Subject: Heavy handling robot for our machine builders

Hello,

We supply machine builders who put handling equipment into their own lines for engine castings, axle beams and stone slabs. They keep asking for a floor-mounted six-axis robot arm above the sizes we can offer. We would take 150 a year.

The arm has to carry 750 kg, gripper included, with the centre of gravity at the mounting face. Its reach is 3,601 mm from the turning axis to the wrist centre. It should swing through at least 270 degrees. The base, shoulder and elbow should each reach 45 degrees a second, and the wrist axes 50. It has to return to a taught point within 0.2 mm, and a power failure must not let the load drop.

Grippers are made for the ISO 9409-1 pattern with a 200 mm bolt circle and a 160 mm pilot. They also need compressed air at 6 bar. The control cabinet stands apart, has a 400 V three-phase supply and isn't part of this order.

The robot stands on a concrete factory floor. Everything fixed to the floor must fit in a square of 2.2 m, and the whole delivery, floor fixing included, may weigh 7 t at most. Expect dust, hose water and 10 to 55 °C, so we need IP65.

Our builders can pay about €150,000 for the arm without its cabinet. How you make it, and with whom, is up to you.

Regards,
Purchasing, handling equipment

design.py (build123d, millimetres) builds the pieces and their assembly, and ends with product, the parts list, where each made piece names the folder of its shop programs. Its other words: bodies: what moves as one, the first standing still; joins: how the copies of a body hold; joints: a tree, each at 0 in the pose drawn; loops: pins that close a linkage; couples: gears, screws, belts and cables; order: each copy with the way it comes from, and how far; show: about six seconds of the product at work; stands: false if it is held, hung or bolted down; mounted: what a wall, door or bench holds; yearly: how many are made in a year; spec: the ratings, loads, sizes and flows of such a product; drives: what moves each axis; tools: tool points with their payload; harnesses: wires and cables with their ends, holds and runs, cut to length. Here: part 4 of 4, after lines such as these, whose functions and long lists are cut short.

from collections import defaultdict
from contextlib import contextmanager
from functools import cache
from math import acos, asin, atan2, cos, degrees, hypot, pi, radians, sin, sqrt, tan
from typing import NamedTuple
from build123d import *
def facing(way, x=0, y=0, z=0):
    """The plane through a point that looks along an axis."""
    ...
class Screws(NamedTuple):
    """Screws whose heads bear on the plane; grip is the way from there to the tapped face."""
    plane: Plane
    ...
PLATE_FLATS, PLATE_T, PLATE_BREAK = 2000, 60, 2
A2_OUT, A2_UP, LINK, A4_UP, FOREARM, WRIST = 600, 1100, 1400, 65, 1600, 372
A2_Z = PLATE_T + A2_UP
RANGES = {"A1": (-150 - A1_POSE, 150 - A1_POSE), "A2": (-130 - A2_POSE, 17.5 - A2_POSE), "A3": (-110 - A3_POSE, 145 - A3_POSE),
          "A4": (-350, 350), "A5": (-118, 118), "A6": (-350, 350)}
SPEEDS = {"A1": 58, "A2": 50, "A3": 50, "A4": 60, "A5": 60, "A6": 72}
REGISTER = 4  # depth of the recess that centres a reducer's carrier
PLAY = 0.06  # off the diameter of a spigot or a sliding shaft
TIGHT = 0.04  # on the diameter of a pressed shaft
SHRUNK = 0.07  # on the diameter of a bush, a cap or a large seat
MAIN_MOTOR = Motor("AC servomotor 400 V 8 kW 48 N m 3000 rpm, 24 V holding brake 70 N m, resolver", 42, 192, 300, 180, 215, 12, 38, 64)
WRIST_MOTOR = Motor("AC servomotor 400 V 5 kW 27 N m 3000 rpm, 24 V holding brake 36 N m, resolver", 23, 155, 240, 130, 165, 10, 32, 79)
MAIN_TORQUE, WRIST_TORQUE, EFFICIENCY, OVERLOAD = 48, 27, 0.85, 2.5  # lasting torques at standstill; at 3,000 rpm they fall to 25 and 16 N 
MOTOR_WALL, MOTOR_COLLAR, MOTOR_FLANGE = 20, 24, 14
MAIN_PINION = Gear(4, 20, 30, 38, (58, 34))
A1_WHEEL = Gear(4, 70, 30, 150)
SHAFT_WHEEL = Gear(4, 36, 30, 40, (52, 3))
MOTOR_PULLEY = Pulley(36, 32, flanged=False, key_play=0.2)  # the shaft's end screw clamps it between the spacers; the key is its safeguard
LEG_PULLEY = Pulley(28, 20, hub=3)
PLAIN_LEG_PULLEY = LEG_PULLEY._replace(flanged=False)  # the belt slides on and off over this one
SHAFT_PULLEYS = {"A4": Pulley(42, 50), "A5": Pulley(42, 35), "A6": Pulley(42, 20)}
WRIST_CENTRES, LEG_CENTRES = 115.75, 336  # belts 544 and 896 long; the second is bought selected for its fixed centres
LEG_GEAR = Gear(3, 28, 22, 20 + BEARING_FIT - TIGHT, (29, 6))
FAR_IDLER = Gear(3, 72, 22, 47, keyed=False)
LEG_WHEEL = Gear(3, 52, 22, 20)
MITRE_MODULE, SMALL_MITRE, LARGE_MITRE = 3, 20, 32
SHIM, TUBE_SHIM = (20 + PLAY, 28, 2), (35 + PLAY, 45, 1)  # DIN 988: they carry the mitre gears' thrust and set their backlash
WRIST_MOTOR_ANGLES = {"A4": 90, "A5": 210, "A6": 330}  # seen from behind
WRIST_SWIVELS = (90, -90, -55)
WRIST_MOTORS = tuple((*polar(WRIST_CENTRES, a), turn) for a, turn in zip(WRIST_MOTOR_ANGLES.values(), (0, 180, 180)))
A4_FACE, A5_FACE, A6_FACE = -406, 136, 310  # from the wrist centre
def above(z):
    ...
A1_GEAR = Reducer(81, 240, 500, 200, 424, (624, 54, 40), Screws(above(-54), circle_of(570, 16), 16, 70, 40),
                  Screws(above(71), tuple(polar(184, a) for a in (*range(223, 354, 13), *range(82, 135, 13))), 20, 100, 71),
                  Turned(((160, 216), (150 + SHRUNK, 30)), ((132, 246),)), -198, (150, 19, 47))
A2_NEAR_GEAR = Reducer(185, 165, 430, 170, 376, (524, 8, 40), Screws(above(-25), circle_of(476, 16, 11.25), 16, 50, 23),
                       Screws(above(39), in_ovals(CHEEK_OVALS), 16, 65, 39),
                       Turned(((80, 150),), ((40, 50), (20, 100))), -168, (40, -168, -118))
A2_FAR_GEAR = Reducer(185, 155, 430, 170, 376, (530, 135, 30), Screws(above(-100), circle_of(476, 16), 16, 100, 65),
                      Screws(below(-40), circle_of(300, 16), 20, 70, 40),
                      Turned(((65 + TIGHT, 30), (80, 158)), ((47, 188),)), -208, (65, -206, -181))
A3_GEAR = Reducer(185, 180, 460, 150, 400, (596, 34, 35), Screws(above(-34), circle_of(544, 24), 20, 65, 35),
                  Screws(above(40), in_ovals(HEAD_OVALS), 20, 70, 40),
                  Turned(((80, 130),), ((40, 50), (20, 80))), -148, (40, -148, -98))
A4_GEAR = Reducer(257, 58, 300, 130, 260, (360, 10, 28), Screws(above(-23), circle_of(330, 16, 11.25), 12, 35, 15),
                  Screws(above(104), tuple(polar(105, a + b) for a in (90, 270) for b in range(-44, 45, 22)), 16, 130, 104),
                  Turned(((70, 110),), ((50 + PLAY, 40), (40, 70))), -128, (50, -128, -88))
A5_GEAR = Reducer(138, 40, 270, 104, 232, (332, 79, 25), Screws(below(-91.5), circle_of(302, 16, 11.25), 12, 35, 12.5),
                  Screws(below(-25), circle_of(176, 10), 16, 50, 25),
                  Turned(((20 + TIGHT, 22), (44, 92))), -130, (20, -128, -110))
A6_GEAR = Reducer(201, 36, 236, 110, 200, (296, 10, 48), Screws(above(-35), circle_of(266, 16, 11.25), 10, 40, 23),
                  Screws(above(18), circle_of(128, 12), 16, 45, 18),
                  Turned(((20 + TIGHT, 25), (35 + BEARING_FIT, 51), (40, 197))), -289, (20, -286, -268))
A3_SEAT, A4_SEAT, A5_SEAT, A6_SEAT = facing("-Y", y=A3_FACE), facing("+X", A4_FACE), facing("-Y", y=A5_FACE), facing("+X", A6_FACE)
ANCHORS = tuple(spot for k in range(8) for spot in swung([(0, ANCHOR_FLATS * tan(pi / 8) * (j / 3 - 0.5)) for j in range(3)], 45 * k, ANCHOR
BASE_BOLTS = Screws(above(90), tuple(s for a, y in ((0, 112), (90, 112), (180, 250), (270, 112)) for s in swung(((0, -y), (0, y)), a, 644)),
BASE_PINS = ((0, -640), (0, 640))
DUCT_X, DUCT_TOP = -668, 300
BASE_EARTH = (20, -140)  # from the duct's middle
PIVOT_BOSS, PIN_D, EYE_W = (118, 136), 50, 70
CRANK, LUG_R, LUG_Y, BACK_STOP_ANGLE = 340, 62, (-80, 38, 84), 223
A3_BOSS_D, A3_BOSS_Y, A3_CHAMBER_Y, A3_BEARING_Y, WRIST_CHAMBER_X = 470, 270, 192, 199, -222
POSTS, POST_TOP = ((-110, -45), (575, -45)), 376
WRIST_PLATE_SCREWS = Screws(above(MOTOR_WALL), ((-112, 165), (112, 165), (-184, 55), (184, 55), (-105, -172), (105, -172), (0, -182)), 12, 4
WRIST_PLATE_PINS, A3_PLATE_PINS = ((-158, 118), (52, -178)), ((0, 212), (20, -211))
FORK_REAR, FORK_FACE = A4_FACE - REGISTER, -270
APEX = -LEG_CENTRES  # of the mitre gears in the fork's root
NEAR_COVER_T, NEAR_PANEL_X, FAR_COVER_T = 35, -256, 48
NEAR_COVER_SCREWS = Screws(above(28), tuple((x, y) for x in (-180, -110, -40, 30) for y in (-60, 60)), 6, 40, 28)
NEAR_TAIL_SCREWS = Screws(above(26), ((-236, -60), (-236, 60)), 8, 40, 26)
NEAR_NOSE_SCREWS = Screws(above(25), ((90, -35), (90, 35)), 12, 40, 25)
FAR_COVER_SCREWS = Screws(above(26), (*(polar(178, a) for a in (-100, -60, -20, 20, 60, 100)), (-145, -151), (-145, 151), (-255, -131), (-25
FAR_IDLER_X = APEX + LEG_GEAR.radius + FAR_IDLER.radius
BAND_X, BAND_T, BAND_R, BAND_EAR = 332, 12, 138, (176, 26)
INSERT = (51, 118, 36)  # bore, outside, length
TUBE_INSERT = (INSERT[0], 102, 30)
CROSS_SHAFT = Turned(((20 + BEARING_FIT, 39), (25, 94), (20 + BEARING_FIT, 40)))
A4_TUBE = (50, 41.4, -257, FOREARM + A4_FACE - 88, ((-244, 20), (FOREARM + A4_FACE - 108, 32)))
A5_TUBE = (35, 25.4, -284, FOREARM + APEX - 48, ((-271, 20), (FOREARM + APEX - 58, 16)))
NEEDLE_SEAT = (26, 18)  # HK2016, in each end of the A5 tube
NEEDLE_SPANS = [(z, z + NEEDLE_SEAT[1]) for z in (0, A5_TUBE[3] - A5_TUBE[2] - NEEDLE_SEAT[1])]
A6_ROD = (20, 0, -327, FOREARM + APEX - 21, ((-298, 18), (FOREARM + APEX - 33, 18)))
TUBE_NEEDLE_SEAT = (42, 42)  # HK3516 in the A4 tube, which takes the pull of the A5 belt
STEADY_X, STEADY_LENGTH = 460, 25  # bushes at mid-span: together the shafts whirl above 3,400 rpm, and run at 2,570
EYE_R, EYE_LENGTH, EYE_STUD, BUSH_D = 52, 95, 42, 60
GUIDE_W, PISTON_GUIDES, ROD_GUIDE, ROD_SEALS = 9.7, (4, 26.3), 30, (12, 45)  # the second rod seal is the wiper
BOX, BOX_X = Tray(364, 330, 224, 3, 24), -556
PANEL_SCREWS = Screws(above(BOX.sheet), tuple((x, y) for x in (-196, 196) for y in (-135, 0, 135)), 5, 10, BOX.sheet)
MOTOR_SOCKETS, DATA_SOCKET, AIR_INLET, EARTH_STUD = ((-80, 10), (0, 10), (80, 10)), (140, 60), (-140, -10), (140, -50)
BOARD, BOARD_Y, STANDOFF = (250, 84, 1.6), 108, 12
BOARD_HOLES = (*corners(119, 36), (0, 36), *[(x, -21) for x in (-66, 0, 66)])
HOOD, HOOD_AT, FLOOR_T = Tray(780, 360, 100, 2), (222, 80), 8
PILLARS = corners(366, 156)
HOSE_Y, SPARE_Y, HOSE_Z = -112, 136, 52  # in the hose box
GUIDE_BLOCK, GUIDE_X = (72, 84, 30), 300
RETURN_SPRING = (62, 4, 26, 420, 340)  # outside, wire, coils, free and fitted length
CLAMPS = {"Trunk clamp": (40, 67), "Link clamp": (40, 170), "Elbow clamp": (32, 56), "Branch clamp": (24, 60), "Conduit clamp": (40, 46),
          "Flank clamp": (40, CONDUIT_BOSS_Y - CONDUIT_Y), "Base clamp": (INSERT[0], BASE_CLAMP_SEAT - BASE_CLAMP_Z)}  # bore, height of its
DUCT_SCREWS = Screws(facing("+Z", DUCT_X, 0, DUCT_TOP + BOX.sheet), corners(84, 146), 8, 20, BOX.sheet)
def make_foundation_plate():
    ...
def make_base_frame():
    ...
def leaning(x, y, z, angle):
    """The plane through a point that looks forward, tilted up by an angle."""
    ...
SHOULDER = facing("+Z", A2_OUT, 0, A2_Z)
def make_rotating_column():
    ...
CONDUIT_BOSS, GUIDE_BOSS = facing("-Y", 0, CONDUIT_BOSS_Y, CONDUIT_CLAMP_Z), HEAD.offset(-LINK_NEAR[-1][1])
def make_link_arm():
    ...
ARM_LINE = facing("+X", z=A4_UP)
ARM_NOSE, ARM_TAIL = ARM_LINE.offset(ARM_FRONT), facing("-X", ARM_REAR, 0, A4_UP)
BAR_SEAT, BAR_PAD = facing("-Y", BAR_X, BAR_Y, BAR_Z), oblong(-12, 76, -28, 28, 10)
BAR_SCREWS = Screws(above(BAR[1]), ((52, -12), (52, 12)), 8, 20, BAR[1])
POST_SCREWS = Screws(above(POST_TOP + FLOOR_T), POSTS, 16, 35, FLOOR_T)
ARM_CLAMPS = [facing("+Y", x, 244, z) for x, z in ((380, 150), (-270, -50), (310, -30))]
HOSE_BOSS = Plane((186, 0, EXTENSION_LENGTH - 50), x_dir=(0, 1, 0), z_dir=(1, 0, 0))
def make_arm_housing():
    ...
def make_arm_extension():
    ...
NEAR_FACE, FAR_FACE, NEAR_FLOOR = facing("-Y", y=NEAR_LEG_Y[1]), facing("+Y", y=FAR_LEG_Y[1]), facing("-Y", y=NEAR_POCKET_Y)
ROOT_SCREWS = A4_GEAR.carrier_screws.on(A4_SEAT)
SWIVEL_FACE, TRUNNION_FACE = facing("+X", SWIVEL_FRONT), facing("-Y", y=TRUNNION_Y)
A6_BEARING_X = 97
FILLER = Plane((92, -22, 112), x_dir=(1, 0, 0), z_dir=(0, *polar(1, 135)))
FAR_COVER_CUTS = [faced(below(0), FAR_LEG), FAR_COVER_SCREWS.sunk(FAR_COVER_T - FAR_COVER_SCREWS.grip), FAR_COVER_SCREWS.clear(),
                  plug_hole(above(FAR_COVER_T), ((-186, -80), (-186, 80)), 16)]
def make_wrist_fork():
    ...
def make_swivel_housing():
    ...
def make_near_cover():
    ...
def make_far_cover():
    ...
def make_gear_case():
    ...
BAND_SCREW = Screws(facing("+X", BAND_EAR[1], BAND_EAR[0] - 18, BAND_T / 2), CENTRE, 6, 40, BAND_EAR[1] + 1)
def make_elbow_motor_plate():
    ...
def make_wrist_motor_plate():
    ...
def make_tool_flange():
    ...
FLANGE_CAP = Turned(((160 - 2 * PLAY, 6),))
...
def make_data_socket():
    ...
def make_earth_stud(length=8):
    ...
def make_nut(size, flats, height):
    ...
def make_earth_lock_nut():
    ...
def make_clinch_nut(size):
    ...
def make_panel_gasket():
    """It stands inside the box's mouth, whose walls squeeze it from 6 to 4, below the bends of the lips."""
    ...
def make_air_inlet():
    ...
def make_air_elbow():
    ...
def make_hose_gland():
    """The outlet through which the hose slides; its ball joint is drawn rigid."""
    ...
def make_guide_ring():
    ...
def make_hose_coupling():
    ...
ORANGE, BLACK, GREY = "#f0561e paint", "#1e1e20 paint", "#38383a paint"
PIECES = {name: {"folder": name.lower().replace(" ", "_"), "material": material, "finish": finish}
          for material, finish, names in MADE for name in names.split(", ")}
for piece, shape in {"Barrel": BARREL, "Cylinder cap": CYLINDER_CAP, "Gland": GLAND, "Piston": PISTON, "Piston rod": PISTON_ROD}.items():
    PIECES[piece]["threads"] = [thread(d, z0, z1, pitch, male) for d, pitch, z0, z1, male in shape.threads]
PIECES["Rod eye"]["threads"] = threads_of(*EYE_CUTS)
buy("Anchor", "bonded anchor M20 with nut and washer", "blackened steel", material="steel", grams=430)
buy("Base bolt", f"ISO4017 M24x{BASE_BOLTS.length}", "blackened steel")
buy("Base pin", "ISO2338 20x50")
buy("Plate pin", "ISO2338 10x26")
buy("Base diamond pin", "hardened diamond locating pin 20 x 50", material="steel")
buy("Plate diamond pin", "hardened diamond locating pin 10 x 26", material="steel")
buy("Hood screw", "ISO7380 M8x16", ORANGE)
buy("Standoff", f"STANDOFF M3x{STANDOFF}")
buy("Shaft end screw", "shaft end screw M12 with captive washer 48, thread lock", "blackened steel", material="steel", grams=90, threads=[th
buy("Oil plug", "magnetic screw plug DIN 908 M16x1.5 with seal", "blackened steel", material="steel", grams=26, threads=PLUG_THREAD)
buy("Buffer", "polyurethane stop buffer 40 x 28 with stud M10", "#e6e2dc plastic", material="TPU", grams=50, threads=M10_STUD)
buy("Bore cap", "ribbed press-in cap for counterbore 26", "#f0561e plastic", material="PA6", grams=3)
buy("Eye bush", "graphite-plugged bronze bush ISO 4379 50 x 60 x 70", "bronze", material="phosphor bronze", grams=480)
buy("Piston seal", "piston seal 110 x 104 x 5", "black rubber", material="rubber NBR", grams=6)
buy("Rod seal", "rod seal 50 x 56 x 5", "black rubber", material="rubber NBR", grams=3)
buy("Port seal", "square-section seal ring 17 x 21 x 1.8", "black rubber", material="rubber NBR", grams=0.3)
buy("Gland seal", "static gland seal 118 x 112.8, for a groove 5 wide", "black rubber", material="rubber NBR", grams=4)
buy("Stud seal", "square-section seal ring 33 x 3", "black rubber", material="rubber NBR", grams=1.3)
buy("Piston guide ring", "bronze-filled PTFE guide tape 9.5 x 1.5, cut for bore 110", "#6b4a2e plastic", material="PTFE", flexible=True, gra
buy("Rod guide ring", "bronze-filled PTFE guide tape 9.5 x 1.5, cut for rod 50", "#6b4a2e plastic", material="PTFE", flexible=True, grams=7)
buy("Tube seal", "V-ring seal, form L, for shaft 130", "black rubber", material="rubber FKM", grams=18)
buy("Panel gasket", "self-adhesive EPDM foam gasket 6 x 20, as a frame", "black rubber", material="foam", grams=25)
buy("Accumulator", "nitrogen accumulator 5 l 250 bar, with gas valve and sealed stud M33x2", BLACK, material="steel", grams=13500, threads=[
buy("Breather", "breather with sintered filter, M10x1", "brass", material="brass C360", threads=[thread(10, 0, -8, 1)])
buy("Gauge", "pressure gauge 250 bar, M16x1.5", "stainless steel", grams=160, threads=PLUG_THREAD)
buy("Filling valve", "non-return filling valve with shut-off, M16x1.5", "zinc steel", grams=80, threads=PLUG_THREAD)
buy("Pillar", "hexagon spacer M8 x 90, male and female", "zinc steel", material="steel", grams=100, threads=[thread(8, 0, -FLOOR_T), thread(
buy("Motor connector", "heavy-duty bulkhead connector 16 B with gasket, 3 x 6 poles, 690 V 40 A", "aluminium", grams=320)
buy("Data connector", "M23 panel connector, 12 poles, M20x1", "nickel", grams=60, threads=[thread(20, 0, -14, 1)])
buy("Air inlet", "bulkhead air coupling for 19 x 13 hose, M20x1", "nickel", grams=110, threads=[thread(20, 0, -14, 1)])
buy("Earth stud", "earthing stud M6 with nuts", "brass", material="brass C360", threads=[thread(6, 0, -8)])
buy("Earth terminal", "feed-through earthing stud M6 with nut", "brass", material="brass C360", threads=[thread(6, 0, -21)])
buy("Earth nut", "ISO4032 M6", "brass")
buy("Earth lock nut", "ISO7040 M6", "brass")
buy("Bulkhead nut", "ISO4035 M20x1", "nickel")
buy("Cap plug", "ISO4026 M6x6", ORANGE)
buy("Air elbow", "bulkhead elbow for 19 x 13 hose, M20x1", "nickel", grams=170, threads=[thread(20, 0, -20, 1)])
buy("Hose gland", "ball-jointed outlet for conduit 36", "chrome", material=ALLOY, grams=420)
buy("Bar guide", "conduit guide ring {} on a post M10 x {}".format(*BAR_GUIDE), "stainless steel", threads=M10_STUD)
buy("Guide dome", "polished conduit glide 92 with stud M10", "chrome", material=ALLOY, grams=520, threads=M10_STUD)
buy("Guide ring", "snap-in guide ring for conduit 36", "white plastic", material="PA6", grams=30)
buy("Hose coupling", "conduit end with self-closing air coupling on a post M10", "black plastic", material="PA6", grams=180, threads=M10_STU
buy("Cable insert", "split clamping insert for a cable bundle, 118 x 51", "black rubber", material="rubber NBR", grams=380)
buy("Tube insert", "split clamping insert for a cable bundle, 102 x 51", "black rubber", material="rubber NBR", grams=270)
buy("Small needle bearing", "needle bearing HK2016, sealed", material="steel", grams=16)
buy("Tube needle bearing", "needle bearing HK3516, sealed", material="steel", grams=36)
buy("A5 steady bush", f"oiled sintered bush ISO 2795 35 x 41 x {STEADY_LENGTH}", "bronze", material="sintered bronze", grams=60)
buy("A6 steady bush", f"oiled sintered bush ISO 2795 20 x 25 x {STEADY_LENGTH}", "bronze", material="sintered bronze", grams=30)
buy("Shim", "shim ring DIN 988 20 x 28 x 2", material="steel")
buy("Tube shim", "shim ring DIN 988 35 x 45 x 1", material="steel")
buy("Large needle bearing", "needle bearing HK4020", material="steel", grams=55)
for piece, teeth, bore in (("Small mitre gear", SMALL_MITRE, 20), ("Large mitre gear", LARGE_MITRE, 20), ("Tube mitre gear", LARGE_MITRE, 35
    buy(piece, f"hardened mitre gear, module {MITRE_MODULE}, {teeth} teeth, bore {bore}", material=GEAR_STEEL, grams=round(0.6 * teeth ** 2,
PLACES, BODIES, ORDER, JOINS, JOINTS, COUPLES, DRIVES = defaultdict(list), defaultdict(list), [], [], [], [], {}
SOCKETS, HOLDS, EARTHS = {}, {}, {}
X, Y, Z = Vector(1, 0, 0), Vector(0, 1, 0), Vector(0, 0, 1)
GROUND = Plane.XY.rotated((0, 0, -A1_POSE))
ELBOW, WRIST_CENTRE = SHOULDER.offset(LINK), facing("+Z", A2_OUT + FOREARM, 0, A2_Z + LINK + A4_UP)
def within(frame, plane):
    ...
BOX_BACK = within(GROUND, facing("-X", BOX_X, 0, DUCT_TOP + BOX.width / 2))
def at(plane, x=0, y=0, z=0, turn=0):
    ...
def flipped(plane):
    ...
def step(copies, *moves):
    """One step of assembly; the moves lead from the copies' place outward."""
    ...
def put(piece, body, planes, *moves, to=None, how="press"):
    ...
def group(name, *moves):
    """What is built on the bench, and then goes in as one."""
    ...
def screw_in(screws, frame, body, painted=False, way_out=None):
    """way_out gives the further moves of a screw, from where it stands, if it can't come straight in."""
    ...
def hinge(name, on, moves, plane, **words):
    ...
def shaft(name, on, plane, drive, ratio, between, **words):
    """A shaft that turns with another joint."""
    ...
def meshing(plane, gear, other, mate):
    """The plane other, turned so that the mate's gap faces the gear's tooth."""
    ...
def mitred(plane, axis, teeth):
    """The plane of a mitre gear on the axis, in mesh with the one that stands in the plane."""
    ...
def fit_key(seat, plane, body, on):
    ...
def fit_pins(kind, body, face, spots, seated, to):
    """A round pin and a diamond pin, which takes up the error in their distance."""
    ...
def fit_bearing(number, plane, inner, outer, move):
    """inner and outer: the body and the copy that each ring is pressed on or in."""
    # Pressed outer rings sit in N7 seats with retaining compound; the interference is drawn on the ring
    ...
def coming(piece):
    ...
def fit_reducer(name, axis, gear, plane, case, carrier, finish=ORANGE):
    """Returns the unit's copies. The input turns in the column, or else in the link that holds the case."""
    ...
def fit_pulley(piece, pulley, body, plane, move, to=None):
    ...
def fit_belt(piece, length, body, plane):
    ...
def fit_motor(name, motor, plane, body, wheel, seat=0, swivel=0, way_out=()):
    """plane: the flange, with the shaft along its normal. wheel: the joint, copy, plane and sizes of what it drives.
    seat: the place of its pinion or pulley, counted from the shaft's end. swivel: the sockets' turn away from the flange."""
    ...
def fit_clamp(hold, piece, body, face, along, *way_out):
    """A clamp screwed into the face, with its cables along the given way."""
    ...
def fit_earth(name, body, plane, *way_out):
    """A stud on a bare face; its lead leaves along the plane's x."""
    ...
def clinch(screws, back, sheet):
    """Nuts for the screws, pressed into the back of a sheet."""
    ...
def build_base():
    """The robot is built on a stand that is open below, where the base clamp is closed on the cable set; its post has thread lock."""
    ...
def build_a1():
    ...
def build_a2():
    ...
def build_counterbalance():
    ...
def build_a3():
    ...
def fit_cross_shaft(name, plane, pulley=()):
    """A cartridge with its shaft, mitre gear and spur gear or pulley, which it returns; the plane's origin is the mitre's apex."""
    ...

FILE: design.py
def fit_idler(name, piece, plane):
    """The plane lies on the face that the idler's pin is pressed into."""
    pin = put("Idler pin", "fork", plane.offset(-20), to="Wrist fork-1")
    with group(name, plane.z_dir * 60):
        copy = put(piece, name, plane.offset(4))
        fit_bearing("3204", plane.offset(4), ("fork", pin), (name, copy), plane.z_dir * 40)
    return copy


def build_wrist():
    line, apex = within(ELBOW, ARM_LINE), within(WRIST_CENTRE, facing("+X", APEX))
    a4, a5, a6 = (within(WRIST_CENTRE, seat) for seat in (A4_SEAT, A5_SEAT, A6_SEAT))
    near, far = within(WRIST_CENTRE, NEAR_FACE), within(WRIST_CENTRE, FAR_FACE)
    hinge("A4", "arm", "fork", a4, range=RANGES["A4"])
    hinge("A5", "fork", "swivel", within(WRIST_CENTRE, facing("+Y")), range=RANGES["A5"])
    hinge("A6", "swivel", "flange", a6, range=RANGES["A6"])

    # Each gear is turned into mesh with the one nearer to its reducer.
    far_idler = meshing(a5, LEG_WHEEL, at(far, FAR_IDLER_X), FAR_IDLER)
    far_cross = meshing(far_idler, FAR_IDLER, Plane(apex.origin, X, Y), LEG_GEAR)
    trunnion, near_cross = mitred(a6.offset(-A6_FACE), -Y, SMALL_MITRE), Plane(apex.origin, X, -Y)
    mitres = {"A4": apex, "A5": mitred(far_cross, -X, LARGE_MITRE), "A6": mitred(near_cross, -X, SMALL_MITRE)}

    unit = fit_reducer("A4", "A4", A4_GEAR, a4, "arm", "fork")
    step(unit, X * 150)
    screw_in(A4_GEAR.case_screws, a4, "arm")
    wheels, bars = {}, {}
    for axis, piece, size, keys in (("A4", "A4 tube", A4_TUBE, A4_TUBE_CUTS), ("A5", "A5 tube", A5_TUBE, A5_TUBE_CUTS), ("A6", "A6 rod", A6_ROD, A6_ROD_CUTS)):
        body, plane = "A4 input" if axis == "A4" else axis + " shaft", Plane(line.offset(size[2]).origin, mitres[axis].x_dir, X)
        with group(piece, -X * 1650):
            bar = put(piece, body, plane)
            if axis == "A4":
                fit_bearing("6010", line.offset(WRIST_CHAMBER_X), (body, bar), ("arm", "Arm housing-1"), -X * 60)
                fit_key(keys[1], plane, body, bar)
            else:
                put(axis + " steady bush", body, line.offset(STEADY_X), -X * 850, to=bar, how="glue")
            if axis == "A5":
                put("Small needle bearing", body, plane.offset(NEEDLE_SPANS[1][0]), X * 30, to=bar)
        if axis == "A5":
            put("Tube needle bearing", "A4 input", line.offset(A4_TUBE[2] + TUBE_NEEDLE_SEAT[1] - 16), -X * 90, to="A4 tube-1")
        if axis == "A6":
            put("Small needle bearing", "A5 shaft", line.offset(A5_TUBE[2] + NEEDLE_SEAT[1] - 16), -X * 90, to="A5 tube-1")
        fit_key(keys[0], plane, body, bar)
        seat = plane.offset(16 * (axis == "A6"))
        wheels[axis] = body, fit_pulley(axis + " pulley", SHAFT_PULLEYS[axis], body, seat, -X * 120, bar), seat, SHAFT_PULLEYS[axis]
        bars[axis] = keys[1], plane, body, bar
    fit_bearing("6007", a4.offset(-14), ("A5 shaft", "A5 tube-1"), ("fork", unit[1]), X * 90)
    put("Tube shim", "A5 shaft", a4, X * 90)
    for axis, piece in (("A5", "Tube mitre gear"), ("A6", "Small mitre gear")):
        fit_key(*bars[axis])
        bars[axis] = put(piece, axis + " shaft", mitres[axis], X * 80, to=bars[axis][3])
    tail = within(ELBOW, ARM_TAIL)
    for k in (2, 1):
        put("Shim", "A6 shaft", tail.offset(-k * SHIM[2]))
    fit_bearing("6004", tail, ("A6 shaft", "A6 rod-1"), ("arm", None), -X * 30)
    fit_pins("Plate", "arm", tail, WRIST_PLATE_PINS, 15, "Arm housing-1")
    put("Wrist motor plate", "arm", tail)
    screw_in(WRIST_PLATE_SCREWS, tail, "arm")

    fork = put("Wrist fork", "fork", WRIST_CENTRE, X * 120)
    screw_in(A4_GEAR.carrier_screws, a4, "fork")
    put("Bore cap", "fork", [at(a4, x, y, FORK_FACE - A4_FACE - 8) for x, y in ROOT_SCREWS.spots], to=fork)
    with group("swivel", X * 450):
        swivel = put("Swivel housing", "swivel", WRIST_CENTRE)
        fit_bearing("6014", flipped(within(WRIST_CENTRE, TRUNNION_FACE)), ("fork", None), ("swivel", swivel), -Y * 40)
        JOINS.append(["Bearing 6014 inner ring-1", coming("Cartridge"), "glue"])  # a sliding fit, with a removable retaining compound
        with group("A6 reducer", X * 300):
            unit = fit_reducer("A6", "A6", A6_GEAR, a6, "swivel", "flange", BLACK)
            step(unit, X * 100)
            fit_bearing("6207", a6.offset(A6_BEARING_X - 17 - A6_FACE), ("A6 input", unit[2]), ("swivel", swivel), -X * 90)
            last = put("Small mitre gear", "A6 input", a6.offset(-A6_FACE), -X * 40, to=unit[2])
        screw_in(A6_GEAR.case_screws, a6, "swivel")
        put("Oil plug", "swivel", within(WRIST_CENTRE, FILLER))
    mitre, driven = fit_cross_shaft("A6 trunnion shaft", trunnion, ("Leg pulley", LEG_PULLEY))
    # This shaft's bearings are in the fork; its turn is counted from the swivel housing, whose gear it meshes with
    shaft("A6 trunnion shaft", "swivel", trunnion.offset(110), "A6 input", -1, [mitre, last])
    mitre, driver = fit_cross_shaft("A6 cross shaft", near_cross, ("Plain leg pulley", PLAIN_LEG_PULLEY))
    belt = fit_belt("Leg belt", 896, "fork", flipped(near_cross.offset(21 + CROSS_SHAFT.length)))
    shaft("A6 cross shaft", "fork", near_cross.offset(110), "A6 trunnion shaft", 1, [driver, driven], belt=belt)
    # The A6 rod and the A5 tube run in bearings of the arm as well as of the fork; their turns are counted from the fork
    shaft("A6 shaft", "fork", mitres["A6"], "A6 cross shaft", -1, [bars["A6"], mitre])

    unit = fit_reducer("A5", "A5", A5_GEAR, a5, "fork", "swivel")
    step(unit, Y * 150)
    screw_in(A5_GEAR.case_screws, a5, "fork")
    screw_in(A5_GEAR.carrier_screws, a5, "swivel")
    wheel = put("Leg wheel", "A5 input", a5.offset(A5_GEAR.shaft_z), Y * 40, to=unit[2])
    mitre, gear = fit_cross_shaft("A5 cross shaft", far_cross)
    idler = fit_idler("A5 idler", "Far idler", far_idler)
    shaft("A5 idler", "fork", far_idler, "A5 input", -LEG_WHEEL.teeth / FAR_IDLER.teeth, [idler, wheel])
    shaft("A5 cross shaft", "fork", far_cross.offset(150), "A5 idler", -FAR_IDLER.teeth / LEG_GEAR.teeth, [gear, idler])
    shaft("A5 shaft", "fork", mitres["A5"], "A5 cross shaft", -1, [bars["A5"], mitre])
    for k, (axis, (x, y, turn)) in enumerate(zip(WRIST_MOTOR_ANGLES, WRIST_MOTORS)):
        fit_motor(axis + " motor", WRIST_MOTOR, flipped(at(tail, x, y, MOTOR_WALL, turn + 180)), "arm", wheels[axis], k, WRIST_SWIVELS[k])

    for piece, face, sets in (("Near cover", near, (NEAR_COVER_SCREWS, NEAR_TAIL_SCREWS, NEAR_NOSE_SCREWS)), ("Far cover", far, (FAR_COVER_SCREWS,))):
        put(piece, "fork", face)
        for screws in sets:
            screw_in(screws, face, "fork")
    put("Oil plug", "fork", [at(far, x, y, FAR_COVER_T) for x, y in FAR_COVER_CUTS[-1].spots])
    flange = put("Tool flange", "flange", a6.offset(-REGISTER))
    screw_in(A6_GEAR.carrier_screws, a6, "flange")
    put("Flange cap", "flange", a6.offset(34), to=flange, how="glue")  # with silicone, which seals it and lets go
    put("Cap plug", "flange", a6.offset(34 + FLANGE_CAP.length))
    halves = [at(a6, z=BAND_X - A6_FACE, turn=turn) for turn in (0, 180)]
    for half in halves:
        put("Flange clamp", "flange", half, half.x_dir * 150, to=flange, how="clamp")
    for half in halves:
        screw_in(BAND_SCREW, half, "flange")


def build_dress():
    bar = within(ELBOW, BAR_SEAT)
    put("Conduit bar", "arm", bar)
    screw_in(BAR_SCREWS, bar, "arm")
    fit_clamp("flank", "Flank clamp", "link arm", within(SHOULDER, CONDUIT_BOSS), Z)
    put("Bar guide", "arm", Plane(within(bar, BAR_TAB).origin, leaning(0, 0, 0, 20).z_dir, -Y))
    fit_clamp("arm", "Conduit clamp", "arm", within(ELBOW, ARM_CLAMPS[0]), -Z)
    fit_clamp("tail", "Branch clamp", "arm", within(ELBOW, ARM_CLAMPS[1]), leaning(0, 0, 0, 160).z_dir)
    fit_clamp("elbow", "Elbow clamp", "arm", within(ELBOW, ARM_CLAMPS[2]), leaning(0, 0, 0, 230).z_dir)
    put("Guide dome", "link arm", within(SHOULDER, GUIDE_BOSS))

    floor = at(ELBOW, *HOOD_AT, POST_TOP)
    hose = within(floor, facing("+X", 0, HOSE_Y, HOSE_Z))
    with group("hose box", Z * 100):
        put("Hose box floor", "arm", floor)
        guide = put("Hose guide", "arm", hose.offset(GUIDE_X), Z * 60)
        screw_in(GUIDE_SCREWS, floor, "arm")
        spring = put("Return spring", "arm", flipped(hose.offset(GUIDE_X + 10)), to=guide)
        put("Spring seat", "arm", hose.offset(GUIDE_X - 10 - RETURN_SPRING[4]), -X * 30, to=spring)
        put("Pillar", "arm", [at(floor, x, y, FLOOR_T) for x, y in PILLARS])
        put("Air elbow", "arm", at(floor, *AIR_ELBOW, FLOOR_T))
        put("Bulkhead nut", "arm", flipped(at(floor, *AIR_ELBOW)))
    screw_in(POST_SCREWS, ELBOW, "arm")
    hood = put("Hose box hood", "arm", flipped(floor.offset(HOOD.height)), Z * 120)
    put("Hood screw", "arm", [at(floor, x, y, HOOD.height) for x, y in PILLARS])
    put("Hose gland", "arm", hose.offset(HOOD.length / 2), X * 120, to=guide)
    put("Guide ring", "arm", at(hose, SPARE_Y - HOSE_Y, 0, HOOD.length / 2), to=hood, how="snap")
    put("Hose coupling", "arm", within(within(ELBOW, ARM_NOSE), HOSE_BOSS))


def build_connection_box():
    box, board = BOX_BACK, at(BOX_BACK, 0, BOARD_Y, STANDOFF)
    with group("connection box", -X * 400):
        shell = put("Connection box", "base", box)
        put("Standoff", "base", [at(board, x, y, -STANDOFF) for x, y in BOARD_HOLES], -box.z_dir * 20, to=shell)
        clinch(PANEL_SCREWS, box.offset(BOX.height - BOX.sheet), shell)
    screw_in(DUCT_SCREWS, GROUND, "base", way_out=lambda _: [Z * 10, box.z_dir * 300])
    gland = at(GROUND, DUCT_X, 0, DUCT_TOP)
    fit_earth("base earth", "base", at(gland, *BASE_EARTH, turn=180), box.z_dir * 300)
    insert = put("Cable insert", "base", gland.offset(-INSERT[2] / 2), Z * 50, box.z_dir * 300, to=shell)
    HOLDS["box"] = {"by": insert, "at": gland.origin, "along": -Z}
    put("Resolver board", "base", board, box.z_dir * 260)
    screw_in(Screws(above(BOARD[2]), BOARD_HOLES, 3, 8, BOARD[2]), board, "base")
    panel = box.offset(BOX.height)
    with group("panel", panel.z_dir * 100):
        sheet, inside = put("Connector panel", "base", panel), flipped(at(panel, *EARTH_STUD))
        clinch(SOCKET_SCREWS, panel, sheet)
        put("Panel gasket", "base", flipped(panel), to=sheet, how="glue")
        put("Motor connector", "base", [at(panel, x, y, BOX.sheet) for x, y in MOTOR_SOCKETS])
        screw_in(SOCKET_SCREWS, panel, "base")
        put("Data connector", "base", at(panel, *DATA_SOCKET, BOX.sheet))
        put("Air inlet", "base", at(panel, *AIR_INLET, BOX.sheet))
        put("Bulkhead nut", "base", [flipped(at(panel, *spot)) for spot in (DATA_SOCKET, AIR_INLET)])
        EARTHS["earth"] = {"on": put("Earth terminal", "base", at(panel, *EARTH_STUD, BOX.sheet)), "by": "ring M6", "at": inside.offset(5.2).origin, "out": -Z, "row": inside.z_dir}
        put("Earth nut", "base", inside)
        put("Earth lock nut", "base", inside.offset(9))  # it clamps the two ring lugs
    screw_in(PANEL_SCREWS, panel, "base")


def build_foundation():
    """The finished robot is set down on the anchored plate and bolted."""
    with group("foundation", -Z * 60):
        plate = put("Foundation plate", "base", GROUND)
        put("Anchor", "base", [at(GROUND, x, y, PLATE_T) for x, y in ANCHORS], Z * 80)
        fit_pins("Base", "base", GROUND.offset(PLATE_T), BASE_PINS, 30, plate)
    for spot in BASE_BOLTS.spots:
        put("Base bolt", "base", at(within(GROUND, BASE_BOLTS.plane), *spot), Z * 80, GROUND.from_local_coords(spot).normalized() * 300 + Z * 100)


for build in (build_base, build_a1, build_a2, build_counterbalance, build_a3, build_wrist, build_dress, build_connection_box, build_foundation):
    build()


# ---------------------------------------------------------------- cables
# The cabinet stands apart. It holds the drives, the brake outputs and the two-channel stop circuit that cuts them.
#   Drive outputs, 3 x 400 V: at 2.1 N m an ampere, 23 A (57 A for a second) to each main motor and 13 A (32 A) to each wrist motor, by X1 to X3.
#   Brake outputs, 24 V: 1.4 A to each motor, on two cores of its power lead; each lead also has its earth core.
#   Control supply, 24 V, 0.3 A, fused 1 A: to the resolver board by X4, with the RS-485 pair.
#   The board makes 12 V for the resolvers' rotors and 3.3 V for itself; J1 to J9 each take one resolver and its winding thermistor.
#   Earth: from the terminal on the panel to studs in the base frame and the link arm; the motors' earth cores bond column and arm.
#   Air, 6 bar: from the inlet on the connection box to the hose box, and on to the coupling behind the wrist.
# A1 twists the set between the base clamp and the tube insert, where it hangs on the axis, untied and greased.
# Every core, cable and hose that passes there is a robot grade, rated for 360 degrees of torsion a metre each way.

MOTORS = [name for name, use in SOCKETS if use == "power"]
POWER_CORES = (("U", "black"), ("V", "brown"), ("PE", "green-yellow"), ("BRAKE+", "red"), ("BRAKE-", "blue"), ("W", "grey"))  # single cores, which bend and twist best
RESOLVER_CORES = (("EXC_P", "white"), ("EXC_N", "brown"), ("VMID", "green"), ("VMID", "grey"), ("SIN{}", "yellow"), ("COS{}", "pink"), ("TEMP{}", "red"), ("GND", "blue"))
DATA_CORES = (("+24V_IN", 1, "red", 0.3), ("GND", 2, "blue", 0.3), ("RS485_A", 5, "white", 0.03), ("RS485_B", 6, "brown", 0.03))
# For each motor: the hold that its two cables leave, their free lengths, and the points that they are led through
BRANCHES = {"A1 motor 1": ("tube", (305, 280), [-30, 28, 812], [-70, 82, 775]),
            "A1 motor 2": ("tube", (305, 280), [8, -40, 812], [8, -108, 775]),
            "A2 motor 1": ("cheek", (650, 730), [340, 420, 1270], [560, 450, 1320]),
            "A2 motor 2": ("cheek", (420, 480), [330, 420, 1240]),
            "A3 motor 1": ("elbow", (235, 270)),
            "A3 motor 2": ("elbow", (470, 495), [780, 330, 2410], [660, 360, 2420]),
            "A4 motor": ("tail", (595, 565), [180, 300, 2660], [100, 240, 2810]),
            "A5 motor": ("tail", (350, 350), [200, 320, 2520]),
            "A6 motor": ("tail", (465, 460), [215, 230, 2480], [215, 100, 2455])}


def run(*way, **words):
    return {"via": list(way), **words}


def in_box(x, y, z):
    return BOX_BACK.from_local_coords((x, y, z))


def cable_set():
    inward, behind = -BOX_BACK.z_dir, BOX.height + BOX.sheet
    floor = at(ELBOW, *HOOD_AT, POST_TOP)
    ends = {f"X{k}": {"on": "Connector panel-1", "drawn": f"Motor connector-{k}", "by": "heavy-duty 18", "amps": 40, "keyed": "coding pins", "at": in_box(*spot, behind - 22), "out": inward}
            for k, spot in enumerate(MOTOR_SOCKETS, 1)}
    ends["air in"] = {"on": "Air inlet-1", "by": "fitting", "at": in_box(*AIR_INLET, behind - 14), "out": inward}
    ends["air out"] = {"on": "Air elbow-1", "by": "fitting", "at": at(floor, *AIR_ELBOW, FLOOR_T - 20).origin, "out": -Z}
    runs = [*[run(f"X{k}", length, "box", cover="ties") for k, length in enumerate((260, 230, 245), 1)], run("air in", 300, "box"),
            run("earth", 250, "box"), run("earth", 215, "base earth"), run("link", 220, "link earth"),
            run("box", 515, *map(GROUND.from_local_coords, ((-620, 15, 175), (-470, 45, 118))), "base", cover="ties"),
            run("base", 832, *map(GROUND.from_local_coords, ((-135, 19, 105), (-40, 6, 145))), [0, 0, 240], [0, 0, 500], "tube"),
            run("tube", 377, [35, -25, 830], [85, -75, 895], [135, -122, 960], "shoulder", cover="ties"),  # clamped without slack, which keeps it in front of the valve block
            run("tube", 985, [45, -15, 820], [160, -45, 810], [275, 10, 790], [315, 130, 785], [290, 340, 795], [290, 420, 920], "cheek", cover="braid"),
            run("shoulder", 930, [400, -140, 1060], [500, -140, 1170], [620, -140, 1270], [560, -140, 1420], "link"),
            run("link", 795, [555, -215, 1745], [598, -400, 1905], [598, -545, 2020], "flank", cover="sleeve"),
            run("flank", 1850, [596, -606, 2400], [630, -618, 2545], [735, -616, 2620],
                [850, -611, 2656], [915, -608, 2679], [975, -545, 2725], [995, -403, 2790], [995, -232, 2855], [985, -20, 2905], [980, 195, 2865], "arm", cover="sleeve"),  # a corrugated conduit would kink at the ends of A3
            run("arm", 200, "elbow", cover="ties"),
            run("arm", 495, [1050, 290, 2615], [1122, 270, 2720], "air out"),
            run("elbow", 700, [790, 328, 2410], [600, 335, 2395], [450, 318, 2462], "tail", cover="ties")]
    wires = [["PE", "earth.1", f"{end}.1", "10 mm2 green-yellow torsion-rated flex"] for end in ("base earth", "link earth")]
    cables = [{"kind": "black torsion-rated robot PU hose 19x13", "d": 19, "from": "air in", "to": "air out"}]
    for k, motor in enumerate(MOTORS, 1):
        hold, lengths, *way = BRANCHES[motor]
        size, amps, shell = (10, 23, 40) if motor < "A4" else (4, 13, 23)
        for use, plug, length in zip(("power", "resolver"), (f"M{shell} 6", "M23 12"), lengths):
            socket, mouth = SOCKETS[motor, use]
            ends[f"{motor} {use}"] = {"on": socket, "by": plug, "at": mouth.origin, "out": mouth.x_dir, "row": mouth.y_dir, "keyed": "by length and sleeve marking"}
            runs.append(run(hold, length, *way, f"{motor} {use}", **({"cover": "braid"} if use == "power" else {})))
        ends[f"J{k}"] = {"board": "Resolver board-1", "ref": f"J{k}", "keyed": "by length and sleeve marking"}
        runs.append(run(f"J{k}", 255 + 5 * round(abs(k - 5.5) - 0.5), "box"))
        connector, first = divmod(6 * (k - 1), 18)
        for pin, (core, colour) in enumerate(POWER_CORES, 1):
            section, current = (1, 1.4) if "BRAKE" in core else (size, amps * (core != "PE"))
            wires.append([f"M{k} {core}", f"X{connector + 1}.{first + pin}", f"{motor} power.{pin}", f"{section} mm2 {colour} torsion-rated flex 600 V", current])
        cables += [{"kind": "8x0.14 screened torsion-rated robot cable, twisted pairs", "d": 5.4, "from": f"J{k}", "to": f"{motor} resolver",
                    "cores": [[core.format(k), str(pin), str(pin), colour, 0.05] for pin, (core, colour) in enumerate(RESOLVER_CORES, 1)]}]
    return {"name": "Cable set", "after": "Cap screw M3x8-1", "ends": ends | EARTHS, "holds": HOLDS, "runs": runs, "wires": wires, "cables": cables}


def data_lead():
    return {"name": "Data lead", "after": "Cap screw M3x8-1",
            "ends": {"X4": {"on": "Connector panel-1", "drawn": "Data connector-1", "by": "M23 12", "at": in_box(*DATA_SOCKET, BOX.height + BOX.sheet - 14), "out": -BOX_BACK.z_dir},
                     "J10": {"board": "Resolver board-1", "ref": "J10"}},
            "holds": {}, "runs": [run("X4", 255, in_box(115, 0, 80), "J10")],
            "cables": [{"kind": "4x0.25 screened cable, twisted pairs", "d": 5.2, "from": "X4", "to": "J10",
                        "cores": [[core, str(pin), str(pin), colour, amps] for core, pin, colour, amps in DATA_CORES]}]}


def tool_hose():
    """A U in the hose box, which the spring draws back, and an arch to the coupling."""
    floor, coupling = at(ELBOW, *HOOD_AT, POST_TOP), at(within(within(ELBOW, ARM_NOSE), HOSE_BOSS), 30, 0, 52)
    return {"name": "Tool hose", "after": "@hose box",
            "ends": {"elbow fitting": {"on": "Air elbow-1", "by": "fitting", "at": at(floor, AIR_ELBOW[0] - 30, SPARE_Y, HOSE_Z).origin, "out": -X},
                     "coupling": {"on": "Hose coupling-1", "by": "fitting", "at": coupling.origin, "out": Z, "after": "Hose coupling-1"}},
            "holds": {"seat": {"by": "Spring seat-1", "at": at(floor, GUIDE_X + 6 - RETURN_SPRING[4], HOSE_Y, HOSE_Z).origin, "along": X},
                      "gland": {"by": "Hose gland-1", "at": at(floor, HOOD.length / 2 + 70, HOSE_Y, HOSE_Z).origin, "along": X}},
            "runs": [run("elbow fitting", 1035, *[at(floor, x, y, HOSE_Z).origin for x, y in ((-180, SPARE_Y), (-320, 12), (-180, HOSE_Y))], "seat"),
                     run("seat", 494, "gland", cover="conduit 36"),
                     run("gland", 850, [1480, -20, 3005], [1600, 70, 3015], [1690, 200, 2930], [1706, 238, 2790], "coupling", cover="conduit 36")],
            "cables": [{"kind": "black PU hose 19x13", "d": 19, "from": "elbow fitting", "to": "coupling"}]}


def copies(piece, shape):
    return [location * shape for location in PLACES[piece]]


if __name__ == "__main__":
    assembly = Compound(children=[
        *copies("Foundation plate", make_foundation_plate()),  # Foundation plate
        *copies("Anchor", make_anchor()),  # Anchor
        *copies("Base pin", make_dowel(20, 50)),  # Base pin
        *copies("Base diamond pin", make_diamond_pin(20, 50, 30)),  # Base diamond pin
        *copies("Base frame", make_base_frame()),  # Base frame
        *copies("Base clamp", make_clamp(*CLAMPS["Base clamp"])),  # Base clamp
        *copies("Base bolt", make_base_bolt()),  # Base bolt
        *copies("Slewing inner ring", make_slewing_inner_ring()),  # Slewing inner ring
        *copies("Slewing outer ring", make_slewing_outer_ring()),  # Slewing outer ring
        *copies("Cap screw M16x100", make_cap_screw(16, 100)),  # Cap screw M16x100
        *copies("A1 reducer case", make_reducer_case(A1_GEAR)),  # A1 reducer case
        *copies("A1 reducer carrier", make_reducer_carrier(A1_GEAR)),  # A1 reducer carrier
        *copies("A1 reducer input", make_reducer_input(A1_GEAR)),  # A1 reducer input
        *copies("A1 reducer cycloid disc", make_reducer_disc(A1_GEAR)),  # A1 reducer cycloid disc
        *copies("A1 reducer main bearing", make_main_bearing(A1_GEAR)),  # A1 reducer main bearing
        *copies("A1 reducer lip seal", make_lip_seal(A1_GEAR)),  # A1 reducer lip seal
        *copies("Cap screw M16x70", make_cap_screw(16, 70)),  # Cap screw M16x70
        *copies("A1 wheel", make_a1_wheel()),  # A1 wheel
        *copies("Cable tube", make_cable_tube()),  # Cable tube
        *copies("Tube seal", make_sleeve(129, 143, 8)),  # Tube seal
        *copies("Stop block", make_stop_block()),  # Stop block
        *copies("Buffer", make_buffer()),  # Buffer
        *copies("Rotating column", make_rotating_column()),  # Rotating column
        *copies("Cap screw M16x50", make_cap_screw(16, 50)),  # Cap screw M16x50
        *copies("Cap screw M20x100", make_cap_screw(20, 100)),  # Cap screw M20x100
        *copies("Oil plug", make_oil_plug()),  # Oil plug
        *copies("Cap screw M6x20", make_cap_screw(6, 20)),  # Cap screw M6x20
        *copies("Tube insert", make_cable_insert(*TUBE_INSERT)),  # Tube insert
        *copies("Cable insert", make_cable_insert(*INSERT)),  # Cable insert
        *copies("Main motor housing", make_motor_housing(MAIN_MOTOR)),  # Main motor housing
        *copies("Main motor stator", make_motor_stator(MAIN_MOTOR)),  # Main motor stator
        *copies("Main motor brake", make_motor_brake(MAIN_MOTOR)),  # Main motor brake
        *copies("Main motor resolver", make_motor_resolver(MAIN_MOTOR)),  # Main motor resolver
        *copies("Main motor rotor", make_motor_rotor(MAIN_MOTOR)),  # Main motor rotor
        *copies("Main motor power socket", make_motor_socket(40)),  # Main motor power socket
        *copies("Main motor resolver socket", make_motor_socket()),  # Main motor resolver socket
        *copies("Main pinion", make_main_pinion()),  # Main pinion
        *copies("Shaft end screw", make_shaft_end_screw()),  # Shaft end screw
        *copies("Cap screw M12x30", make_cap_screw(12, 30)),  # Cap screw M12x30
        *copies("Cable bracket", make_cable_bracket()),  # Cable bracket
        *copies("Cap screw M10x30", make_cap_screw(10, 30)),  # Cap screw M10x30
        *copies("Trunk clamp", make_clamp(*CLAMPS["Trunk clamp"])),  # Trunk clamp
        *copies("Branch clamp", make_clamp(*CLAMPS["Branch clamp"])),  # Branch clamp
        *copies("Link arm", make_link_arm()),  # Link arm
        *copies("Guard tube", make_guard_tube()),  # Guard tube
        *copies("A2 near reducer case", make_reducer_case(A2_NEAR_GEAR)),  # A2 near reducer case
        *copies("A2 near reducer carrier", make_reducer_carrier(A2_NEAR_GEAR)),  # A2 near reducer carrier
        *copies("A2 near reducer input", make_reducer_input(A2_NEAR_GEAR)),  # A2 near reducer input
        *copies("A2 near reducer cycloid disc", make_reducer_disc(A2_NEAR_GEAR)),  # A2 near reducer cycloid disc
        *copies("A2 near reducer main bearing", make_main_bearing(A2_NEAR_GEAR)),  # A2 near reducer main bearing
        *copies("A2 near reducer lip seal", make_lip_seal(A2_NEAR_GEAR)),  # A2 near reducer lip seal
        *copies("Painted screw M16x50", make_cap_screw(16, 50)),  # Painted screw M16x50
        *copies("Hand hole cover", make_hand_hole_cover()),  # Hand hole cover
        *copies("Link clamp", make_clamp(*CLAMPS["Link clamp"])),  # Link clamp
        *copies("Earth stud", make_earth_stud()),  # Earth stud
        *copies("Cap screw M8x20", make_cap_screw(8, 20)),  # Cap screw M8x20
        *copies("Painted screw M16x65", make_cap_screw(16, 65)),  # Painted screw M16x65
        *copies("A2 shaft", make_a2_shaft()),  # A2 shaft
        *copies("Key 12x8x40", make_key(40, 40)),  # Key 12x8x40
        *copies("A2 far reducer case", make_reducer_case(A2_FAR_GEAR)),  # A2 far reducer case
        *copies("A2 far reducer carrier", make_reducer_carrier(A2_FAR_GEAR)),  # A2 far reducer carrier
        *copies("A2 far reducer input", make_reducer_input(A2_FAR_GEAR)),  # A2 far reducer input
        *copies("A2 far reducer cycloid disc", make_reducer_disc(A2_FAR_GEAR)),  # A2 far reducer cycloid disc
        *copies("A2 far reducer main bearing", make_main_bearing(A2_FAR_GEAR)),  # A2 far reducer main bearing

        *copies("A2 far reducer lip seal", make_lip_seal(A2_FAR_GEAR)),  # A2 far reducer lip seal
        *copies("Cap screw M20x70", make_cap_screw(20, 70)),  # Cap screw M20x70
        *copies("Large needle bearing", make_sleeve(40 + TIGHT + PLAY, 47 + TIGHT, 20)),  # Large needle bearing
        *copies("Hollow wheel", make_hollow_wheel()),  # Hollow wheel
        *copies("Key 12x8x25", make_key(40, 25)),  # Key 12x8x25
        *copies("Shaft wheel", make_shaft_wheel()),  # Shaft wheel
        *copies("Gear case", make_gear_case()),  # Gear case
        *copies("Barrel", make_barrel()),  # Barrel
        *copies("Cylinder cap", make_cylinder_cap()),  # Cylinder cap
        *copies("Breather", make_breather()),  # Breather
        *copies("Piston rod", make_piston_rod()),  # Piston rod
        *copies("Stud seal", make_sleeve(32.8, 38.8, 3)),  # Stud seal
        *copies("Piston", make_piston()),  # Piston
        *copies("Piston seal", make_sleeve(104, 110.9, 3.7)),  # Piston seal
        *copies("Piston guide ring", make_sleeve(107, 110 - PLAY, GUIDE_W - 0.2)),  # Piston guide ring
        *copies("Gland", make_gland()),  # Gland
        *copies("Rod seal", make_sleeve(49, 56, 3.7)),  # Rod seal
        *copies("Rod guide ring", make_sleeve(50, 53, GUIDE_W - 0.2)),  # Rod guide ring
        *copies("Gland seal", make_sleeve(112.8, 118.9, 4.4, 1.1)),  # Gland seal
        *copies("Port seal", make_sleeve(17, 21, 1.8)),  # Port seal
        *copies("Valve block", make_valve_block()),  # Valve block
        *copies("Cap screw M8x55", make_cap_screw(8, 55)),  # Cap screw M8x55
        *copies("Accumulator", make_accumulator()),  # Accumulator
        *copies("Gauge", make_gauge()),  # Gauge
        *copies("Filling valve", make_filling_valve()),  # Filling valve
        *copies("Rod eye", make_rod_eye()),  # Rod eye
        *copies("Eye bush", make_sleeve(PIN_D, BUSH_D + SHRUNK, EYE_W)),  # Eye bush
        *copies("Pivot pin", make_pivot_pin()),  # Pivot pin
        *copies("Crank pin", make_crank_pin()),  # Crank pin
        *copies("Arm housing", make_arm_housing()),  # Arm housing
        *copies("A3 reducer case", make_reducer_case(A3_GEAR)),  # A3 reducer case
        *copies("A3 reducer carrier", make_reducer_carrier(A3_GEAR)),  # A3 reducer carrier
        *copies("A3 reducer input", make_reducer_input(A3_GEAR)),  # A3 reducer input
        *copies("A3 reducer cycloid disc", make_reducer_disc(A3_GEAR)),  # A3 reducer cycloid disc
        *copies("A3 reducer main bearing", make_main_bearing(A3_GEAR)),  # A3 reducer main bearing
        *copies("A3 reducer lip seal", make_lip_seal(A3_GEAR)),  # A3 reducer lip seal
        *copies("Cap screw M20x65", make_cap_screw(20, 65)),  # Cap screw M20x65
        *copies("Painted screw M20x70", make_cap_screw(20, 70)),  # Painted screw M20x70
        *copies("A3 shaft", make_a3_shaft()),  # A3 shaft
        *copies("Bearing 6208 inner ring", make_bearing_ring("6208", False)),  # Bearing 6208 inner ring
        *copies("Bearing 6208 outer ring", make_bearing_ring("6208", True)),  # Bearing 6208 outer ring
        *copies("Plate pin", make_dowel(10, 26)),  # Plate pin
        *copies("Plate diamond pin", make_diamond_pin(10, 26, 15)),  # Plate diamond pin
        *copies("Elbow motor plate", make_elbow_motor_plate()),  # Elbow motor plate
        *copies("Cap screw M12x40", make_cap_screw(12, 40)),  # Cap screw M12x40
        *copies("Arm extension", make_arm_extension()),  # Arm extension
        *copies("A4 reducer case", make_reducer_case(A4_GEAR)),  # A4 reducer case
        *copies("A4 reducer carrier", make_reducer_carrier(A4_GEAR)),  # A4 reducer carrier
        *copies("A4 reducer input", make_reducer_input(A4_GEAR)),  # A4 reducer input
        *copies("A4 reducer cycloid disc", make_reducer_disc(A4_GEAR)),  # A4 reducer cycloid disc
        *copies("A4 reducer main bearing", make_main_bearing(A4_GEAR)),  # A4 reducer main bearing
        *copies("A4 reducer lip seal", make_lip_seal(A4_GEAR)),  # A4 reducer lip seal
        *copies("Cap screw M12x35", make_cap_screw(12, 35)),  # Cap screw M12x35
        *copies("A4 tube", make_a4_tube()),  # A4 tube
        *copies("Bearing 6010 inner ring", make_bearing_ring("6010", False)),  # Bearing 6010 inner ring
        *copies("Bearing 6010 outer ring", make_bearing_ring("6010", True)),  # Bearing 6010 outer ring
        *copies("Key 10x6x32", make_key(35, 32)),  # Key 10x6x32
        *copies("Key 10x6x20", make_key(35, 20)),  # Key 10x6x20
        *copies("A4 pulley", make_pulley(SHAFT_PULLEYS["A4"])),  # A4 pulley
        *copies("A5 tube", make_a5_tube()),  # A5 tube
        *copies("A5 steady bush", make_sleeve(35 + PLAY, 41, STEADY_LENGTH)),  # A5 steady bush
        *copies("Small needle bearing", make_sleeve(20 + PLAY, 26 + TIGHT, 16)),  # Small needle bearing
        *copies("Tube needle bearing", make_sleeve(35 + PLAY, 42 + TIGHT, 16)),  # Tube needle bearing
        *copies("A5 pulley", make_pulley(SHAFT_PULLEYS["A5"])),  # A5 pulley
        *copies("A6 rod", make_a6_rod()),  # A6 rod
        *copies("A6 steady bush", make_sleeve(20 + PLAY, 25, STEADY_LENGTH)),  # A6 steady bush
        *copies("Key 6x6x18", make_key(20, 18)),  # Key 6x6x18
        *copies("A6 pulley", make_pulley(SHAFT_PULLEYS["A6"])),  # A6 pulley
        *copies("Bearing 6007 inner ring", make_bearing_ring("6007", False)),  # Bearing 6007 inner ring
        *copies("Bearing 6007 outer ring", make_bearing_ring("6007", True)),  # Bearing 6007 outer ring
        *copies("Tube shim", make_sleeve(*TUBE_SHIM)),  # Tube shim
        *copies("Key 10x6x16", make_key(35, 16)),  # Key 10x6x16
        *copies("Tube mitre gear", make_mitre_gear(LARGE_MITRE, 35)),  # Tube mitre gear
        *copies("Small mitre gear", make_mitre_gear(SMALL_MITRE, 20)),  # Small mitre gear
        *copies("Shim", make_sleeve(*SHIM)),  # Shim
        *copies("Wrist motor plate", make_wrist_motor_plate()),  # Wrist motor plate
        *copies("Bearing 6004 inner ring", make_bearing_ring("6004", False)),  # Bearing 6004 inner ring
        *copies("Bearing 6004 outer ring", make_bearing_ring("6004", True)),  # Bearing 6004 outer ring
        *copies("Wrist fork", make_wrist_fork()),  # Wrist fork
        *copies("Cap screw M16x130", make_cap_screw(16, 130)),  # Cap screw M16x130
        *copies("Bore cap", make_bore_cap()),  # Bore cap
        *copies("Swivel housing", make_swivel_housing()),  # Swivel housing
        *copies("Bearing 6014 inner ring", make_bearing_ring("6014", False)),  # Bearing 6014 inner ring
        *copies("Bearing 6014 outer ring", make_bearing_ring("6014", True)),  # Bearing 6014 outer ring
        *copies("Cartridge", make_cartridge()),  # Cartridge
        *copies("A6 reducer case", make_reducer_case(A6_GEAR)),  # A6 reducer case
        *copies("A6 reducer carrier", make_reducer_carrier(A6_GEAR)),  # A6 reducer carrier
        *copies("A6 reducer input", make_reducer_input(A6_GEAR)),  # A6 reducer input
        *copies("A6 reducer cycloid disc", make_reducer_disc(A6_GEAR)),  # A6 reducer cycloid disc
        *copies("A6 reducer main bearing", make_main_bearing(A6_GEAR)),  # A6 reducer main bearing
        *copies("A6 reducer lip seal", make_lip_seal(A6_GEAR)),  # A6 reducer lip seal
        *copies("Bearing 6207 inner ring", make_bearing_ring("6207", False)),  # Bearing 6207 inner ring
        *copies("Bearing 6207 outer ring", make_bearing_ring("6207", True)),  # Bearing 6207 outer ring
        *copies("Cap screw M10x40", make_cap_screw(10, 40)),  # Cap screw M10x40
        *copies("Cross shaft", make_cross_shaft()),  # Cross shaft
        *copies("Cap screw M5x14", make_cap_screw(5, 14)),  # Cap screw M5x14
        *copies("Leg pulley", make_pulley(LEG_PULLEY)),  # Leg pulley
        *copies("Plain leg pulley", make_pulley(PLAIN_LEG_PULLEY)),  # Plain leg pulley
        *copies("Leg belt", make_belt(LEG_PULLEY, LEG_PULLEY, LEG_CENTRES)),  # Leg belt
        *copies("A5 reducer case", make_reducer_case(A5_GEAR)),  # A5 reducer case
        *copies("A5 reducer carrier", make_reducer_carrier(A5_GEAR)),  # A5 reducer carrier
        *copies("A5 reducer input", make_reducer_input(A5_GEAR)),  # A5 reducer input
        *copies("A5 reducer cycloid disc", make_reducer_disc(A5_GEAR)),  # A5 reducer cycloid disc
        *copies("A5 reducer main bearing", make_main_bearing(A5_GEAR)),  # A5 reducer main bearing
        *copies("A5 reducer lip seal", make_lip_seal(A5_GEAR)),  # A5 reducer lip seal
        *copies("Leg wheel", make_leg_wheel()),  # Leg wheel
        *copies("Far cartridge", make_far_cartridge()),  # Far cartridge
        *copies("Far cross shaft", make_far_cross_shaft()),  # Far cross shaft
        *copies("Large mitre gear", make_mitre_gear(LARGE_MITRE, 20)),  # Large mitre gear
        *copies("Leg gear", make_leg_gear()),  # Leg gear
        *copies("Idler pin", make_idler_pin()),  # Idler pin
        *copies("Far idler", make_far_idler()),  # Far idler
        *copies("Bearing 3204 inner ring", make_bearing_ring("3204", False)),  # Bearing 3204 inner ring
        *copies("Bearing 3204 outer ring", make_bearing_ring("3204", True)),  # Bearing 3204 outer ring
        *copies("Motor belt", make_belt(SHAFT_PULLEYS["A4"], MOTOR_PULLEY, WRIST_CENTRES)),  # Motor belt
        *copies("Wrist motor housing", make_motor_housing(WRIST_MOTOR)),  # Wrist motor housing
        *copies("Wrist motor stator", make_motor_stator(WRIST_MOTOR)),  # Wrist motor stator
        *copies("Wrist motor brake", make_motor_brake(WRIST_MOTOR)),  # Wrist motor brake
        *copies("Wrist motor resolver", make_motor_resolver(WRIST_MOTOR)),  # Wrist motor resolver
        *copies("Wrist motor rotor", make_motor_rotor(WRIST_MOTOR)),  # Wrist motor rotor
        *copies("Wrist motor power socket", make_motor_socket()),  # Wrist motor power socket
        *copies("Wrist motor resolver socket", make_motor_socket()),  # Wrist motor resolver socket
        *copies("Spacer", make_spacer()),  # Spacer
        *copies("Motor pulley", make_pulley(MOTOR_PULLEY)),  # Motor pulley
        *copies("Near cover", make_near_cover()),  # Near cover
        *copies("Cap screw M6x40", make_cap_screw(6, 40)),  # Cap screw M6x40
        *copies("Cap screw M8x40", make_cap_screw(8, 40)),  # Cap screw M8x40
        *copies("Far cover", make_far_cover()),  # Far cover
        *copies("Tool flange", make_tool_flange()),  # Tool flange
        *copies("Cap screw M16x45", make_cap_screw(16, 45)),  # Cap screw M16x45
        *copies("Flange cap", make_flange_cap()),  # Flange cap
        *copies("Cap plug", make_set_screw()),  # Cap plug
        *copies("Flange clamp", make_flange_clamp()),  # Flange clamp
        *copies("Conduit bar", make_conduit_bar()),  # Conduit bar
        *copies("Flank clamp", make_clamp(*CLAMPS["Flank clamp"])),  # Flank clamp
        *copies("Bar guide", make_bar_guide()),  # Bar guide
        *copies("Conduit clamp", make_clamp(*CLAMPS["Conduit clamp"])),  # Conduit clamp
        *copies("Elbow clamp", make_clamp(*CLAMPS["Elbow clamp"])),  # Elbow clamp
        *copies("Guide dome", make_guide_dome()),  # Guide dome
        *copies("Hose box floor", make_hose_box_floor()),  # Hose box floor
        *copies("Hose guide", make_hose_guide()),  # Hose guide
        *copies("Cap screw M6x16", make_cap_screw(6, 16)),  # Cap screw M6x16
        *copies("Return spring", make_return_spring()),  # Return spring
        *copies("Spring seat", make_spring_seat()),  # Spring seat
        *copies("Pillar", make_pillar()),  # Pillar
        *copies("Air elbow", make_air_elbow()),  # Air elbow
        *copies("Bulkhead nut", make_nut(20, 30, 10)),  # Bulkhead nut
        *copies("Cap screw M16x35", make_cap_screw(16, 35)),  # Cap screw M16x35
        *copies("Hose box hood", make_hose_box_hood()),  # Hose box hood
        *copies("Hood screw", make_button_screw()),  # Hood screw
        *copies("Hose gland", make_hose_gland()),  # Hose gland
        *copies("Guide ring", make_guide_ring()),  # Guide ring
        *copies("Hose coupling", make_hose_coupling()),  # Hose coupling
        *copies("Connection box", make_connection_box()),  # Connection box
        *copies("Standoff", make_standoff()),  # Standoff
        *copies("Clinch nut M5", make_clinch_nut(5)),  # Clinch nut M5
        *copies("Resolver board", make_resolver_board()),  # Resolver board
        *copies("Cap screw M3x8", make_cap_screw(3, 8)),  # Cap screw M3x8
        *copies("Connector panel", make_connector_panel()),  # Connector panel
        *copies("Clinch nut M4", make_clinch_nut(4)),  # Clinch nut M4
        *copies("Panel gasket", make_panel_gasket()),  # Panel gasket
        *copies("Motor connector", make_panel_socket()),  # Motor connector
        *copies("Cap screw M4x10", make_cap_screw(4, 10)),  # Cap screw M4x10
        *copies("Data connector", make_data_socket()),  # Data connector
        *copies("Air inlet", make_air_inlet()),  # Air inlet
        *copies("Earth terminal", make_earth_stud(21)),  # Earth terminal
        *copies("Earth nut", make_nut(6, 10, 5.2)),  # Earth nut
        *copies("Earth lock nut", make_earth_lock_nut()),  # Earth lock nut
        *copies("Cap screw M5x10", make_cap_screw(5, 10)),  # Cap screw M5x10
    ])

BELT_RATIO = SHAFT_PULLEYS["A4"].teeth / MOTOR_PULLEY.teeth
COUPLED = {"A5": {"with": "A4"}, "A6": {"with": "A5"}}  # the A6 motor turns with A4 as well
RATIOS = {"A1": A1_GEAR.ratio * A1_WHEEL.teeth / MAIN_PINION.teeth, "A2": A2_FAR_GEAR.ratio * SHAFT_WHEEL.teeth / MAIN_PINION.teeth,
          "A3": A3_GEAR.ratio * SHAFT_WHEEL.teeth / MAIN_PINION.teeth, "A4": A4_GEAR.ratio * BELT_RATIO,
          "A5": A5_GEAR.ratio * LEG_WHEEL.teeth / LEG_GEAR.teeth * BELT_RATIO, "A6": A6_GEAR.ratio * BELT_RATIO}
# What the motors hold at standstill, through the gearing; about half at full speed. The reducers bear it in starts and stops;
# their life is reckoned on about half of it as a cycle's mean, and the peak is a momentary load for them.
RATED = {axis: round(EFFICIENCY * ratio * (2 * MAIN_TORQUE if axis <= "A3" else WRIST_TORQUE), -2) for axis, ratio in RATIOS.items()}

product = {
    "name": "Six-axis heavy-duty industrial robot arm, 750 kg, 3,601 mm reach",
    "yearly": 150,
    "pieces": PIECES,
    "bodies": BODIES,
    "joins": JOINS,
    "joints": JOINTS,
    "couples": COUPLES,
    "loops": [{"between": ["rod", "link arm"], "at": [A2_OUT - CRANK, 0, A2_Z], "axis": Y}],
    "drives": [{"joint": axis, "by": DRIVES[axis], "rated": RATED[axis], "peak": OVERLOAD * RATED[axis], "speed": SPEEDS[axis], "brake": True, **COUPLED.get(axis, {})}
               for axis in RATIOS],
    "tools": [{"on": "Tool flange-1", "at": WRIST_CENTRE.origin + X * WRIST, "payload_kg": 750}],
    "harnesses": [cable_set(), data_lead(), tool_hose()],
    "order": ORDER,
    "show": [{"move": {"A1": -50, "A2": 35, "A3": 10, "A5": 45}, "seconds": 1.5},
             {"move": {"A1": -50, "A2": 5, "A3": -10, "A5": 95, "A6": 60}, "seconds": 1},
             {"move": {"A1": 105, "A2": -20, "A3": -25, "A4": 90, "A5": -30, "A6": 180}, "seconds": 2.7},
             {"move": {"A1": 0, "A2": 0, "A3": 0, "A4": 0, "A5": 0, "A6": 0}, "seconds": 2.5}],
    "stands": False,
    "mounted": ["Foundation plate-1", *[f"Anchor-{k + 1}" for k in range(len(ANCHORS))]],
    # The robot's 4,740 kg and the foundation plate's 1,550 kg
    "spec": {"grams": 6290000, "ip": 65, "celsius": [10, 55], "loads": [{"in": "Barrel-1", "bar": 200}]},
}
